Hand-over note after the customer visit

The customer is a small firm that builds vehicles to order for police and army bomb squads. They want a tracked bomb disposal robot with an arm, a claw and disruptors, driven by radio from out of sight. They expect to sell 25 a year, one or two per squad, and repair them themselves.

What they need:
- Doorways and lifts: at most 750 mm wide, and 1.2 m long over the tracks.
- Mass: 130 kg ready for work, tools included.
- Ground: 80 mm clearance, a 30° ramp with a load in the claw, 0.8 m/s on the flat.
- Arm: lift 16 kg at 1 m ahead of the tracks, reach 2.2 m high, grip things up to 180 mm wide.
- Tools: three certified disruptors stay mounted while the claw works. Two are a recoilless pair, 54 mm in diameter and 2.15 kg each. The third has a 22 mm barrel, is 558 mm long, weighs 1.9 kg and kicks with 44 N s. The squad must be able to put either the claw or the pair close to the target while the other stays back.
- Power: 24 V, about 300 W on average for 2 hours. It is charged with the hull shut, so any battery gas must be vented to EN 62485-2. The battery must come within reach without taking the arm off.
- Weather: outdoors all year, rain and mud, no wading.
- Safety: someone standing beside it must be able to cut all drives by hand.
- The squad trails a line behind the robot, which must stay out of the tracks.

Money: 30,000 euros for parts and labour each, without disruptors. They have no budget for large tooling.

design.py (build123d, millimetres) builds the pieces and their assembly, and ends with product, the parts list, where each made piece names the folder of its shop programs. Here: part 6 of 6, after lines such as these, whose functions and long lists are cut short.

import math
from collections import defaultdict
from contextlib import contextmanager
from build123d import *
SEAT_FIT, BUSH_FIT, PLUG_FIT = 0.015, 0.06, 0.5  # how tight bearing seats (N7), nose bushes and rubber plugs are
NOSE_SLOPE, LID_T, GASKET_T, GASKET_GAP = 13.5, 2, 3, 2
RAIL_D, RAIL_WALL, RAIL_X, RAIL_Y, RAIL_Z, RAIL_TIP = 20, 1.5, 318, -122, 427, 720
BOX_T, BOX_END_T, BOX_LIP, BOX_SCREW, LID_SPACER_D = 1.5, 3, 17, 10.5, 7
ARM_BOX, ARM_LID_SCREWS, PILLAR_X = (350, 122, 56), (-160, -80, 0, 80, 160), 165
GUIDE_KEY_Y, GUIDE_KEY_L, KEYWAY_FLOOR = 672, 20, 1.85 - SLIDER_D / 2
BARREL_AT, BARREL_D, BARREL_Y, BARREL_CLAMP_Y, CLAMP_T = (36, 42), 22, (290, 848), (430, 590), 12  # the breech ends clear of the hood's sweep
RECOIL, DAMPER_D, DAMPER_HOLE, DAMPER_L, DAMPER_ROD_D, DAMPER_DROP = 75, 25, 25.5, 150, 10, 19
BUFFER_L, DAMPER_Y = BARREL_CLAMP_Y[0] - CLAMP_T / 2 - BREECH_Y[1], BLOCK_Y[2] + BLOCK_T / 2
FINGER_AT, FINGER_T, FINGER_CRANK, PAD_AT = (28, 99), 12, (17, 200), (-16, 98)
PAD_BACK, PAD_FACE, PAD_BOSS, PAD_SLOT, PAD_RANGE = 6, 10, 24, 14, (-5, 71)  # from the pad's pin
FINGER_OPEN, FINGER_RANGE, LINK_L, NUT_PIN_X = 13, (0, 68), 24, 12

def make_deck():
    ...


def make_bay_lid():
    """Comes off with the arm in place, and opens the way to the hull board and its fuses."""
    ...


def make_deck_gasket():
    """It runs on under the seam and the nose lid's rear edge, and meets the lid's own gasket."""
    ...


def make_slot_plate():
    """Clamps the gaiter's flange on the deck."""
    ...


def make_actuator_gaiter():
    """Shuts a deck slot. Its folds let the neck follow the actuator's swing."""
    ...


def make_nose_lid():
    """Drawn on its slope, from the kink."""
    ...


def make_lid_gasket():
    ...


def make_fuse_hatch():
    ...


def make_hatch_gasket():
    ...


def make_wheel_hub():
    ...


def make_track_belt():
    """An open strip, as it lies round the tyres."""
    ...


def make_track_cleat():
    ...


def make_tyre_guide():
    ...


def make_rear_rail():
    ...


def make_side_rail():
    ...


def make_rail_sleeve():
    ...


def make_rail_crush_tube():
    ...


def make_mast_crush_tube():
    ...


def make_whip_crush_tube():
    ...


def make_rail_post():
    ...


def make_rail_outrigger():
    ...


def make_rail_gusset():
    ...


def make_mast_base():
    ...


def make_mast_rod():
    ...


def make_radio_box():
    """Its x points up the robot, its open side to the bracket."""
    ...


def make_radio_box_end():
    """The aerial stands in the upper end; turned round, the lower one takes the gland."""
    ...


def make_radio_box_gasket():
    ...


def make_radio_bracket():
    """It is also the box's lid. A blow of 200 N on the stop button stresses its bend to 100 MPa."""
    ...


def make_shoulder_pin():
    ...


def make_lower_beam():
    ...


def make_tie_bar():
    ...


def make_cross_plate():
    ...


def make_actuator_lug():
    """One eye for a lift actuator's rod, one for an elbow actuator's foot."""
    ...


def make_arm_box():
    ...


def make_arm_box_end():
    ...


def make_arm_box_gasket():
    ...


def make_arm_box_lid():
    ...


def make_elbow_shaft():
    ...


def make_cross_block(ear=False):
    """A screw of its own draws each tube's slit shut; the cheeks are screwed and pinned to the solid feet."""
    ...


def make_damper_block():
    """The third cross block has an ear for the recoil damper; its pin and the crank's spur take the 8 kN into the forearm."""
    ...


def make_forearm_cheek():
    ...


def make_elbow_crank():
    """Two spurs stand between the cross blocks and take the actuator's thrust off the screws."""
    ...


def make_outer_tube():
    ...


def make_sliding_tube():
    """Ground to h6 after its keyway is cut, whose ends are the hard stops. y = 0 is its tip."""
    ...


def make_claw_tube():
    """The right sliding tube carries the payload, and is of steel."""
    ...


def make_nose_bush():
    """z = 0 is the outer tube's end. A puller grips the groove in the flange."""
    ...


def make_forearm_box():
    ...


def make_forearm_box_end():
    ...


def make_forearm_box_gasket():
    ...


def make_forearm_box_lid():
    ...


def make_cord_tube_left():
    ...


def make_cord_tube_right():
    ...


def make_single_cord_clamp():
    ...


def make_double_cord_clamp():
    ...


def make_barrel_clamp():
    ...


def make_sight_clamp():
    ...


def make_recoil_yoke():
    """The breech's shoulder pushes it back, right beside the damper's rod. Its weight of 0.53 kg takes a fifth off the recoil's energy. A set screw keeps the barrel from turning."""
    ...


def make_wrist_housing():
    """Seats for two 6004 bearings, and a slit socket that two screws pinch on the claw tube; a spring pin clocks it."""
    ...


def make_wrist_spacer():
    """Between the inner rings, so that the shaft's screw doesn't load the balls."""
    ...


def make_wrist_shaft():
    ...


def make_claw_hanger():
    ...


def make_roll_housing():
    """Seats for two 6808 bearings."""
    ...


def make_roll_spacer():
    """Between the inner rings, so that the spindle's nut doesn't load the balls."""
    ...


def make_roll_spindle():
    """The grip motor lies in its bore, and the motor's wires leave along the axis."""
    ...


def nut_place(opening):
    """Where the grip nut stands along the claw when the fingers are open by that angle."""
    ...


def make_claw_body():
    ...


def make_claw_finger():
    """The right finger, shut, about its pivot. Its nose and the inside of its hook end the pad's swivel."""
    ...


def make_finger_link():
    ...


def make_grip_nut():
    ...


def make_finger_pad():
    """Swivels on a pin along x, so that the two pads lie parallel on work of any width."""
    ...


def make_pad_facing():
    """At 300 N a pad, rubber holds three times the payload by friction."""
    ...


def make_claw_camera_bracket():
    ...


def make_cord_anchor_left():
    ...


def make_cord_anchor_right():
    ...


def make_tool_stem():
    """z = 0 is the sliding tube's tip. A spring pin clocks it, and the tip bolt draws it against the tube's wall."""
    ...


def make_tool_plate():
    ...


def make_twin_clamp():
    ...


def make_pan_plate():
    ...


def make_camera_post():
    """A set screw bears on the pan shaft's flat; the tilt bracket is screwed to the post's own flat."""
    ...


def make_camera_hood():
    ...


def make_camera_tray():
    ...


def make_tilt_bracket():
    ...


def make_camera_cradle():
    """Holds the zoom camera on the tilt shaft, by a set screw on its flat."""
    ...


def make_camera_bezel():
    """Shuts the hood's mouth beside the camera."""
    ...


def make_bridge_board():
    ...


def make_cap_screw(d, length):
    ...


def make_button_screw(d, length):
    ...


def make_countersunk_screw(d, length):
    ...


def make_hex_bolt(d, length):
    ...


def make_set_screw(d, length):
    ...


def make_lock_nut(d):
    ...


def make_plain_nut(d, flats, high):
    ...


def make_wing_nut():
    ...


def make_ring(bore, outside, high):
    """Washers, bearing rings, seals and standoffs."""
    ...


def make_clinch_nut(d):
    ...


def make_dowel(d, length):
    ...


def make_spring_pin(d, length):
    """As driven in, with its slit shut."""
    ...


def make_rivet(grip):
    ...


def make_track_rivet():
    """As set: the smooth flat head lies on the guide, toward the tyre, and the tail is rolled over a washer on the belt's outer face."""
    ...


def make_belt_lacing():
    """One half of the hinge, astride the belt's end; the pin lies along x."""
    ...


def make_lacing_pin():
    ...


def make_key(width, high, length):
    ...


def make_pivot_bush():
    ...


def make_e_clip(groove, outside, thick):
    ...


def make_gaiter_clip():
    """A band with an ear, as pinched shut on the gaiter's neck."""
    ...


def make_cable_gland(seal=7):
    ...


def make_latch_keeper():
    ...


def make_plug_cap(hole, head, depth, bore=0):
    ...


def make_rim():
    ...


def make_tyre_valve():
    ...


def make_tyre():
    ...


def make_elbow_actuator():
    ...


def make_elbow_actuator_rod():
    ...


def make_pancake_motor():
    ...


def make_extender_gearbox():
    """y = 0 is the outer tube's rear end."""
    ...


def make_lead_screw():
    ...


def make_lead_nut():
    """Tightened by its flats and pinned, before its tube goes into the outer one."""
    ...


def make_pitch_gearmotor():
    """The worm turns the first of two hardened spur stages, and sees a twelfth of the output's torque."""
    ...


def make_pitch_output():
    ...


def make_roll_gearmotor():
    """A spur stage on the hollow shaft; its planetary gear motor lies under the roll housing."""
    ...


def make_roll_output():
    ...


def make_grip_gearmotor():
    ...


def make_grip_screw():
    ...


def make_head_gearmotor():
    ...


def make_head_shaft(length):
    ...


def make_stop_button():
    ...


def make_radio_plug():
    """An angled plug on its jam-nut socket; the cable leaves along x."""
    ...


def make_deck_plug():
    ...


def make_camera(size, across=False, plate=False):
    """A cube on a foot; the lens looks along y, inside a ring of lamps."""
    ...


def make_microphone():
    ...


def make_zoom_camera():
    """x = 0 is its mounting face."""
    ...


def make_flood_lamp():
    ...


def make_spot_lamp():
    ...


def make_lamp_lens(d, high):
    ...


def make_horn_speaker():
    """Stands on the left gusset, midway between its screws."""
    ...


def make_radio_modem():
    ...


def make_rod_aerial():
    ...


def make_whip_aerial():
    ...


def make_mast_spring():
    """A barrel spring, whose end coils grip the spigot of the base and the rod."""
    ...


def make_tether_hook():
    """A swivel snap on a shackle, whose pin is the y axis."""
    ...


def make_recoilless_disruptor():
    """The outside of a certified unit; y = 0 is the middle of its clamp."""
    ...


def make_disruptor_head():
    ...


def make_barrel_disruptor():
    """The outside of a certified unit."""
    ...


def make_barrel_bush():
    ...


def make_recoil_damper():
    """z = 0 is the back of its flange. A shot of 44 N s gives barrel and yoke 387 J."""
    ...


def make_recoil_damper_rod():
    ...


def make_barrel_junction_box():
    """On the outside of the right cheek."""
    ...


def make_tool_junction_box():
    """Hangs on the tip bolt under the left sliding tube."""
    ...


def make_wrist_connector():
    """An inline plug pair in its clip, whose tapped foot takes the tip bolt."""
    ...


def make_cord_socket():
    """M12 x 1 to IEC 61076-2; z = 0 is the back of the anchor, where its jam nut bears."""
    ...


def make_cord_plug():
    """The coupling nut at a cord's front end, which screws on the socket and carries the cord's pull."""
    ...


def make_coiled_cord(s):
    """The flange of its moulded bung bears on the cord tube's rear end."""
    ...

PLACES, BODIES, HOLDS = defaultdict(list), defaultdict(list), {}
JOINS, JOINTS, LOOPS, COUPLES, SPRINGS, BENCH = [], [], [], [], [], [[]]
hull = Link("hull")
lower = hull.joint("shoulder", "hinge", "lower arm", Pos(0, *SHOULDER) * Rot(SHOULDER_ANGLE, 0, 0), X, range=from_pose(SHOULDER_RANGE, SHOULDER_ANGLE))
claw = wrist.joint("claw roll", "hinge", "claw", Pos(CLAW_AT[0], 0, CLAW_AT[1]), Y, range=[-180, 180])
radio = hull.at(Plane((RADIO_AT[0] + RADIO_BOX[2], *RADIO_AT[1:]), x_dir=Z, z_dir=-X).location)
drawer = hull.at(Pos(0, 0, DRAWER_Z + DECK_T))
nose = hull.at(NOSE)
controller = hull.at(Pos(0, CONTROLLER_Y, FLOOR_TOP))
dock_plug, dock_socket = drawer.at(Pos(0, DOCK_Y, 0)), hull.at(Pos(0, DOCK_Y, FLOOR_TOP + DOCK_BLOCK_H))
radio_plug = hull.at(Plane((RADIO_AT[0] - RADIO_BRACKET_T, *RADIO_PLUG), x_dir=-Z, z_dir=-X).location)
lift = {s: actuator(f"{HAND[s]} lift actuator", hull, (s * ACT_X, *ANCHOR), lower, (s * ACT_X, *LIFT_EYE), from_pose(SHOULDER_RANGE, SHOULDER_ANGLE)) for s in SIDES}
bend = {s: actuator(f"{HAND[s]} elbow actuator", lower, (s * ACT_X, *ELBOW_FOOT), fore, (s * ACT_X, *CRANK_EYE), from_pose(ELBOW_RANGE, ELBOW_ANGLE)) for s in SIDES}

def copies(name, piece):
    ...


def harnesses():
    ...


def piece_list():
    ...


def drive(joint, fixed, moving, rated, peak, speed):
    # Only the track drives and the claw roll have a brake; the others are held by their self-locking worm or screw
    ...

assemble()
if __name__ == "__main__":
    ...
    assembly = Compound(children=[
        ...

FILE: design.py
        *copies("Spacer washer", make_ring(5.3, 10, GASKET_GAP)),  # Spacer washer
        *copies("Deck gasket", make_deck_gasket()),  # Deck gasket
        *copies("Deck", make_deck()),  # Deck
        *copies("Bay lid", make_bay_lid()),  # Bay lid
        *copies("Actuator gaiter", make_actuator_gaiter()),  # Actuator gaiter
        *copies("Gaiter clip", make_gaiter_clip()),  # Gaiter clip
        *copies("Slot plate", make_slot_plate()),  # Slot plate
        *copies("Deck plug", make_deck_plug()),  # Deck plug
        *copies("Rear camera", make_camera(54, across=True)),  # Rear camera
        *copies("Microphone", make_microphone()),  # Microphone
        *copies("Cross plate", make_cross_plate()),  # Cross plate
        *copies("Lower beam", make_lower_beam()),  # Lower beam
        *copies("Pivot bush", make_pivot_bush()),  # Pivot bush
        *copies("Actuator lug", make_actuator_lug()),  # Actuator lug
        *copies("Tie bar", make_tie_bar()),  # Tie bar
        *copies("Arm box", make_arm_box()),  # Arm box
        *copies("Arm box end", make_arm_box_end()),  # Arm box end
        *copies("Arm box gasket", make_arm_box_gasket()),  # Arm box gasket
        *copies("Reducing gland", make_cable_gland(seal=5.1)),  # Reducing gland
        *copies("Lid pillar", make_plain_nut(4, 7, ARM_BOX[2] - BOX_T)),  # Lid pillar
        *copies("Shoulder pin", make_shoulder_pin()),  # Shoulder pin
        *copies("Elbow actuator", make_elbow_actuator()),  # Elbow actuator
        *copies("Elbow motor", make_pancake_motor()),  # Elbow motor
        *copies("Elbow actuator rod", make_elbow_actuator_rod()),  # Elbow actuator rod
        *copies("Rear rail", make_rear_rail()),  # Rear rail
        *copies("Rail sleeve", make_rail_sleeve()),  # Rail sleeve
        *copies("Rail crush tube", make_rail_crush_tube()),  # Rail crush tube
        *copies("Side rail", make_side_rail()),  # Side rail
        *copies("Rail outrigger", make_rail_outrigger()),  # Rail outrigger
        *copies("Rail post", make_rail_post()),  # Rail post
        *copies("Rail gusset", make_rail_gusset()),  # Rail gusset
        *copies("Mast crush tube", make_mast_crush_tube()),  # Mast crush tube
        *copies("Whip crush tube", make_whip_crush_tube()),  # Whip crush tube
        *copies("Rail end cap", make_plug_cap(RAIL_D - 2 * RAIL_WALL + PLUG_FIT, RAIL_D, 12)),  # Rail end cap
        *copies("Horn speaker", make_horn_speaker()),  # Horn speaker
        *copies("Whip aerial", make_whip_aerial()),  # Whip aerial
        *copies("Radio bracket", make_radio_bracket()),  # Radio bracket
        *copies("Radio plug", make_radio_plug()),  # Radio plug
        *copies("Radio box", make_radio_box()),  # Radio box
        *copies("Radio box end", make_radio_box_end()),  # Radio box end
        *copies("Radio box gasket", make_radio_box_gasket()),  # Radio box gasket
        *copies("Lid spacer", make_ring(4.3, LID_SPACER_D, GASKET_GAP)),  # Lid spacer
        *copies("Large blanking plug", make_plug_cap(20 + PLUG_FIT, 25, 4)),  # Large blanking plug
        *copies("Blanking plug", make_plug_cap(16 + PLUG_FIT, 20, 4)),  # Blanking plug
        *copies("Stop button", make_stop_button()),  # Stop button
        *copies("Panel nut M22", make_plain_nut(22, 27, 4)),  # Panel nut M22
        *copies("Rod aerial", make_rod_aerial()),  # Rod aerial
        *copies("Radio modem", make_radio_modem()),  # Radio modem
        *copies("Wheel hub", make_wheel_hub()),  # Wheel hub
        *copies("Hub washer", make_ring(17, 38, 5)),  # Hub washer
        *copies("Rim", make_rim()),  # Rim
        *copies("Tyre", make_tyre()),  # Tyre
        *copies("Tyre valve", make_tyre_valve()),  # Tyre valve
        *copies("Track belt", make_track_belt()),  # Track belt
        *copies("Track cleat", make_track_cleat()),  # Track cleat
        *copies("Tyre guide", make_tyre_guide()),  # Tyre guide
        *copies("Track rivet", make_track_rivet()),  # Track rivet
        *copies("Belt lacing", make_belt_lacing()),  # Belt lacing
        *copies("Lacing pin", make_lacing_pin()),  # Lacing pin
        *copies("Lacing clip", make_e_clip(3.2, 7, 0.6)),  # Lacing clip
        *copies("Elbow crank", make_elbow_crank()),  # Elbow crank
        *copies("Cross block", make_cross_block()),  # Cross block
        *copies("Damper block", make_damper_block()),  # Damper block
        *copies("Outer tube", make_outer_tube()),  # Outer tube
        *copies("Forearm cheek", make_forearm_cheek()),  # Forearm cheek
        *copies("Sliding tube", make_sliding_tube()),  # Sliding tube
        *copies("Lead nut", make_lead_nut()),  # Lead nut
        *copies("Nose bush", make_nose_bush()),  # Nose bush
        *copies("Guide key", make_key(5, 4, GUIDE_KEY_L)),  # Guide key
        *copies("Lead screw", make_lead_screw()),  # Lead screw
        *copies("Extender gearbox", make_extender_gearbox()),  # Extender gearbox
        *copies("Extender motor", make_pancake_motor()),  # Extender motor
        *copies("Claw tube", make_claw_tube()),  # Claw tube
        *copies("Pan plate", make_pan_plate()),  # Pan plate
        *copies("Head gearmotor", make_head_gearmotor()),  # Head gearmotor
        *copies("Pan shaft", make_head_shaft(26)),  # Pan shaft
        *copies("Forearm box", make_forearm_box()),  # Forearm box
        *copies("Forearm box end", make_forearm_box_end()),  # Forearm box end
        *copies("Forearm box gasket", make_forearm_box_gasket()),  # Forearm box gasket
        *copies("Bridge board", make_bridge_board()),  # Bridge board
        *copies("Thrust washer", make_ring(20.2, 37, 2.75)),  # Thrust washer
        *copies("Elbow shaft", make_elbow_shaft()),  # Elbow shaft
        *copies("Large washer M8", make_ring(8.4, 24, 2)),  # Large washer M8
        *copies("Double cord clamp", make_double_cord_clamp()),  # Double cord clamp
        *copies("Cord tube left", make_cord_tube_left()),  # Cord tube left
        *copies("Coiled cord left", make_coiled_cord(-1)),  # Coiled cord left
        *copies("Cord plug left", make_cord_plug()),  # Cord plug left
        *copies("Single cord clamp", make_single_cord_clamp()),  # Single cord clamp
        *copies("Barrel disruptor", make_barrel_disruptor()),  # Barrel disruptor
        *copies("Barrel clamp", make_barrel_clamp()),  # Barrel clamp
        *copies("Sight clamp", make_sight_clamp()),  # Sight clamp
        *copies("Recoil buffer", make_ring(BARREL_D - PLUG_FIT, 36, BUFFER_L)),  # Recoil buffer
        *copies("Barrel bush", make_barrel_bush()),  # Barrel bush
        *copies("Recoil yoke", make_recoil_yoke()),  # Recoil yoke
        *copies("Recoil damper", make_recoil_damper()),  # Recoil damper
        *copies("Recoil damper rod", make_recoil_damper_rod()),  # Recoil damper rod
        *copies("Damper nut", make_plain_nut(DAMPER_D, 30, 8)),  # Damper nut
        *copies("Barrel junction box", make_barrel_junction_box()),  # Barrel junction box
        *copies("Sight camera", make_camera(54, across=True)),  # Sight camera
        *copies("Cord tube right", make_cord_tube_right()),  # Cord tube right
        *copies("Coiled cord right", make_coiled_cord(1)),  # Coiled cord right
        *copies("Cord plug right", make_cord_plug()),  # Cord plug right
        *copies("Wrist housing", make_wrist_housing()),  # Wrist housing
        *copies("Bearing 6004 outer ring", make_ring(27.5, 42, 12)),  # Bearing 6004 outer ring
        *copies("Bearing 6004 inner ring", make_ring(20, 27, 12)),  # Bearing 6004 inner ring
        *copies("Wrist spacer", make_wrist_spacer()),  # Wrist spacer
        *copies("Wrist shaft", make_wrist_shaft()),  # Wrist shaft
        *copies("Pitch gearmotor", make_pitch_gearmotor()),  # Pitch gearmotor
        *copies("Pitch output", make_pitch_output()),  # Pitch output
        *copies("Cord anchor right", make_cord_anchor_right()),  # Cord anchor right
        *copies("Cord socket", make_cord_socket()),  # Cord socket
        *copies("Panel nut M12", make_plain_nut(12, 15, 3)),  # Panel nut M12
        *copies("Wrist connector", make_wrist_connector()),  # Wrist connector
        *copies("Roll housing", make_roll_housing()),  # Roll housing
        *copies("Bearing 6808 outer ring", make_ring(44.1, 52, 7)),  # Bearing 6808 outer ring
        *copies("Bearing 6808 inner ring", make_ring(40, 44, 7)),  # Bearing 6808 inner ring
        *copies("Roll spacer", make_roll_spacer()),  # Roll spacer
        *copies("Roll spindle", make_roll_spindle()),  # Roll spindle
        *copies("Roll gearmotor", make_roll_gearmotor()),  # Roll gearmotor
        *copies("Roll output", make_roll_output()),  # Roll output
        *copies("Spindle spacer", make_ring(12.2, 20, 7)),  # Spindle spacer
        *copies("Spindle nut", make_plain_nut(12, 18, 7)),  # Spindle nut
        *copies("Claw body", make_claw_body()),  # Claw body
        *copies("Grip gearmotor", make_grip_gearmotor()),  # Grip gearmotor
        *copies("Grip screw", make_grip_screw()),  # Grip screw
        *copies("Grip nut", make_grip_nut()),  # Grip nut
        *copies("Claw finger", make_claw_finger()),  # Claw finger
        *copies("Pad washer", make_ring(5, 10, 1.2)),  # Pad washer
        *copies("Finger pad", make_finger_pad()),  # Finger pad
        *copies("Pad facing", make_pad_facing()),  # Pad facing
        *copies("Pad pin", make_dowel(5, PAD_BOSS)),  # Pad pin
        *copies("Link pin", make_dowel(5, 16)),  # Link pin
        *copies("Finger link", make_finger_link()),  # Finger link
        *copies("Finger washer", make_ring(6.2, 14, 2)),  # Finger washer
        *copies("Finger pin", make_dowel(6, 36)),  # Finger pin
        *copies("Claw camera bracket", make_claw_camera_bracket()),  # Claw camera bracket
        *copies("Claw camera", make_camera(40)),  # Claw camera
        *copies("Claw hanger", make_claw_hanger()),  # Claw hanger
        *copies("Cord anchor left", make_cord_anchor_left()),  # Cord anchor left
        *copies("Tool stem", make_tool_stem()),  # Tool stem
        *copies("Tool junction box", make_tool_junction_box()),  # Tool junction box
        *copies("Tool plate", make_tool_plate()),  # Tool plate
        *copies("Lock washer M10", make_ring(10.5, 20, 2)),  # Lock washer M10
        *copies("Twin clamp", make_twin_clamp()),  # Twin clamp
        *copies("Recoilless disruptor", make_recoilless_disruptor()),  # Recoilless disruptor
        *copies("Disruptor head", make_disruptor_head()),  # Disruptor head
        *copies("Aiming camera", make_camera(40)),  # Aiming camera
        *copies("Camera post", make_camera_post()),  # Camera post
        *copies("Tilt bracket", make_tilt_bracket()),  # Tilt bracket
        *copies("Tilt shaft", make_head_shaft(31)),  # Tilt shaft
        *copies("Camera cradle", make_camera_cradle()),  # Camera cradle
        *copies("Zoom camera", make_zoom_camera()),  # Zoom camera
        *copies("Camera tray", make_camera_tray()),  # Camera tray
        *copies("Camera hood", make_camera_hood()),  # Camera hood
        *copies("Flood lamp", make_flood_lamp()),  # Flood lamp
        *copies("Flood lens", make_lamp_lens(64, 4)),  # Flood lens
        *copies("Spot lamp", make_spot_lamp()),  # Spot lamp
        *copies("Spot lens", make_lamp_lens(60, 20)),  # Spot lens
        *copies("Hood cap", make_plug_cap(22 + PLUG_FIT, 30, 5)),  # Hood cap
        *copies("Lead grommet", make_plug_cap(10 + PLUG_FIT, 15, 4, bore=3)),  # Lead grommet
        *copies("Camera bezel", make_camera_bezel()),  # Camera bezel
        *copies("Arm box lid", make_arm_box_lid()),  # Arm box lid
        *copies("Forearm box lid", make_forearm_box_lid()),  # Forearm box lid
        *copies("Mast base", make_mast_base()),  # Mast base
        *copies("Mast spring", make_mast_spring()),  # Mast spring
        *copies("Mast rod", make_mast_rod()),  # Mast rod
        *copies("Tether hook", make_tether_hook()),  # Tether hook
        *copies("Nose lid", make_nose_lid()),  # Nose lid
        *copies("Latch keeper", make_latch_keeper()),  # Latch keeper
        *copies("Lid gasket", make_lid_gasket()),  # Lid gasket
        *copies("Driving camera", make_camera(48, plate=True)),  # Driving camera
        *copies("Fuse hatch", make_fuse_hatch()),  # Fuse hatch
        *copies("Hatch gasket", make_hatch_gasket()),  # Hatch gasket
        *copies("Wing nut", make_wing_nut()),  # Wing nut
        *copies("Button screw M10x20", make_button_screw(10, 20)),  # Button screw M10x20
        *copies("Button screw M4x10", make_button_screw(4, 10)),  # Button screw M4x10
        *copies("Button screw M4x12", make_button_screw(4, 12)),  # Button screw M4x12
        *copies("Button screw M4x6", make_button_screw(4, 6)),  # Button screw M4x6
        *copies("Button screw M4x8", make_button_screw(4, 8)),  # Button screw M4x8
        *copies("Button screw M5x10", make_button_screw(5, 10)),  # Button screw M5x10
        *copies("Button screw M5x12", make_button_screw(5, 12)),  # Button screw M5x12
        *copies("Button screw M5x16", make_button_screw(5, 16)),  # Button screw M5x16
        *copies("Button screw M5x30", make_button_screw(5, 30)),  # Button screw M5x30
        *copies("Button screw M6x12", make_button_screw(6, 12)),  # Button screw M6x12
        *copies("Button screw M6x16", make_button_screw(6, 16)),  # Button screw M6x16
        *copies("Button screw M6x25", make_button_screw(6, 25)),  # Button screw M6x25
        *copies("Button screw M6x35", make_button_screw(6, 35)),  # Button screw M6x35
        *copies("Button screw M8x16", make_button_screw(8, 16)),  # Button screw M8x16
        *copies("Cap screw M3x16", make_cap_screw(3, 16)),  # Cap screw M3x16
        *copies("Cap screw M3x6", make_cap_screw(3, 6)),  # Cap screw M3x6
        *copies("Cap screw M4x20", make_cap_screw(4, 20)),  # Cap screw M4x20
        *copies("Cap screw M4x35", make_cap_screw(4, 35)),  # Cap screw M4x35
        *copies("Cap screw M4x40", make_cap_screw(4, 40)),  # Cap screw M4x40
        *copies("Cap screw M4x50", make_cap_screw(4, 50)),  # Cap screw M4x50
        *copies("Cap screw M5x16", make_cap_screw(5, 16)),  # Cap screw M5x16
        *copies("Cap screw M5x20", make_cap_screw(5, 20)),  # Cap screw M5x20
        *copies("Cap screw M5x35", make_cap_screw(5, 35)),  # Cap screw M5x35

        *copies("Cap screw M5x45", make_cap_screw(5, 45)),  # Cap screw M5x45
        *copies("Cap screw M5x60", make_cap_screw(5, 60)),  # Cap screw M5x60
        *copies("Cap screw M5x8", make_cap_screw(5, 8)),  # Cap screw M5x8
        *copies("Cap screw M6x12", make_cap_screw(6, 12)),  # Cap screw M6x12
        *copies("Cap screw M6x20", make_cap_screw(6, 20)),  # Cap screw M6x20
        *copies("Cap screw M6x25", make_cap_screw(6, 25)),  # Cap screw M6x25
        *copies("Cap screw M6x30", make_cap_screw(6, 30)),  # Cap screw M6x30
        *copies("Cap screw M6x45", make_cap_screw(6, 45)),  # Cap screw M6x45
        *copies("Cap screw M6x55", make_cap_screw(6, 55)),  # Cap screw M6x55
        *copies("Clinch nut M4", make_clinch_nut(4)),  # Clinch nut M4
        *copies("Clinch nut M5", make_clinch_nut(5)),  # Clinch nut M5
        *copies("Clinch nut M6", make_clinch_nut(6)),  # Clinch nut M6
        *copies("Countersunk screw M4x12", make_countersunk_screw(4, 12)),  # Countersunk screw M4x12
        *copies("Countersunk screw M6x25", make_countersunk_screw(6, 25)),  # Countersunk screw M6x25
        *copies("Countersunk screw M8x25", make_countersunk_screw(8, 25)),  # Countersunk screw M8x25
        *copies("Hex bolt M10x25", make_hex_bolt(10, 25)),  # Hex bolt M10x25
        *copies("Hex bolt M5x35", make_hex_bolt(5, 35)),  # Hex bolt M5x35
        *copies("Hex bolt M6x12", make_hex_bolt(6, 12)),  # Hex bolt M6x12
        *copies("Hex bolt M6x16", make_hex_bolt(6, 16)),  # Hex bolt M6x16
        *copies("Hex bolt M6x30", make_hex_bolt(6, 30)),  # Hex bolt M6x30
        *copies("Hex bolt M6x40", make_hex_bolt(6, 40)),  # Hex bolt M6x40
        *copies("Hex bolt M6x50", make_hex_bolt(6, 50)),  # Hex bolt M6x50
        *copies("Hex bolt M8x12", make_hex_bolt(8, 12)),  # Hex bolt M8x12
        *copies("Hex bolt M8x20", make_hex_bolt(8, 20)),  # Hex bolt M8x20
        *copies("Lock nut M16", make_lock_nut(16)),  # Lock nut M16
        *copies("Lock nut M5", make_lock_nut(5)),  # Lock nut M5
        *copies("Lock nut M6", make_lock_nut(6)),  # Lock nut M6
        *copies("Rivet 4x3", make_rivet(3)),  # Rivet 4x3
        *copies("Rivet 4x3.5", make_rivet(3.5)),  # Rivet 4x3.5
        *copies("Rivet 4x5.5", make_rivet(5.5)),  # Rivet 4x5.5
        *copies("Rivet 4x6", make_rivet(6)),  # Rivet 4x6
        *copies("Set screw M5x10", make_set_screw(5, 10)),  # Set screw M5x10
        *copies("Set screw M5x16", make_set_screw(5, 16)),  # Set screw M5x16
        *copies("Set screw M5x8", make_set_screw(5, 8)),  # Set screw M5x8
        *copies("Spring pin 3x6", make_spring_pin(3, 6)),  # Spring pin 3x6
        *copies("Spring pin 6x24", make_spring_pin(6, 24)),  # Spring pin 6x24
        *copies("Spring pin 6x36", make_spring_pin(6, 36)),  # Spring pin 6x36
    ])
    product = {
        "name": "Tracked bomb disposal robot",
        "yearly": 25,
        "pieces": piece_list(),
        "bodies": dict(BODIES),
        "joins": JOINS,
        "joints": JOINTS,
        "stops": [{"joint": "grip", "at": round(nut_place(FINGER_RANGE[1]) - nut_place(FINGER_OPEN), 2), "between": ["Grip nut-1", "Finger pin-3"]},
                  {"joint": "barrel recoil", "at": 0, "between": ["Recoil buffer-1", "Barrel clamp-1"]},
                  {"joint": "barrel recoil", "at": -RECOIL, "between": ["Recoil damper rod-1", "Recoil damper-1"]}],
        "loops": LOOPS,
        "couples": COUPLES,
        "springs": SPRINGS,  # coiled electric cords, which stretch as springs do and pull with 16 N at most
        "bends": [[f"Actuator gaiter-{k}", f"{piece}-{k}"] for k in (1, 2) for piece in ("Lift actuator", "Lift actuator rod", "Gaiter clip")],  # the neck goes with the case, the rod runs inside it
        "followers": [{"joint": "mast", "between": ["Mast rod-1", "Arm box lid-1"], "toward": -1}],
        "rolls": {"along": [0, 1, 0], "wheels": [["left drive", "Tyre-3"], ["right drive", "Tyre-6"]]},
        "drives": [
            drive("left drive", "Drive gearmotor-1", "Drive shaft-1", 80, 160, 333),
            drive("right drive", "Drive gearmotor-2", "Drive shaft-2", 80, 160, 333),
            drive("shoulder", "Lift actuator-1", "Lift actuator rod-1", 900, 1400, 6),
            drive("elbow", "Elbow actuator-1", "Elbow actuator rod-1", 550, 650, 7),  # two actuators of 6 kN share this, on a lever of 50 to 88
            drive("left extension", "Extender gearbox-1", "Lead screw-1", 1000, 1500, 25),
            drive("right extension", "Extender gearbox-2", "Lead screw-2", 1000, 1500, 25),
            drive("wrist pitch", "Pitch gearmotor-1", "Pitch output-1", 50, 75, 15),
            drive("claw roll", "Roll gearmotor-1", "Roll output-1", 15, 25, 48),
            drive("grip", "Grip gearmotor-1", "Grip screw-1", 3700, 4500, 2),  # 300 N at each pad, set by the current limit; the speed is that of the empty claw
            drive("camera pan", "Head gearmotor-1", "Pan shaft-1", 3, 6, 20),
            drive("camera tilt", "Head gearmotor-2", "Tilt shaft-1", 3, 6, 20),
        ],
        "tools": [{"on": "Claw body-1", "at": claw.point(0, FINGER_AT[1] + PAD_AT[1], 0), "payload_kg": 16}],
        "harnesses": harnesses(),
        "order": BENCH[0],
        "show": [
            {"move": {"left extension": -160, "roll": 320, "camera pan": 60, "camera tilt": 30}, "seconds": 1.5},
            {"move": {"shoulder": -42, "elbow": -26, "camera pan": 0, "camera tilt": -25}, "seconds": 2},
            {"move": {"right extension": 400, "wrist pitch": 21}, "seconds": 1},
            {"move": {"grip": 13}, "seconds": 0.5},
            {"move": {"grip": 0}, "seconds": 0.5},
            {"move": {"shoulder": -15, "elbow": -20, "wrist pitch": -12, "claw roll": 90, "roll": 0}, "seconds": 1.8},
            {"move": {"shoulder": 0, "elbow": 0, "right extension": 0, "left extension": 0, "wrist pitch": 0, "claw roll": 0, "camera tilt": 0}, "seconds": 1.5},
        ],
        "spec": {"grams": 130000, "volts": 24, "watts": 300, "run_hours": 2, "use": "vehicle, outdoor"},
    }
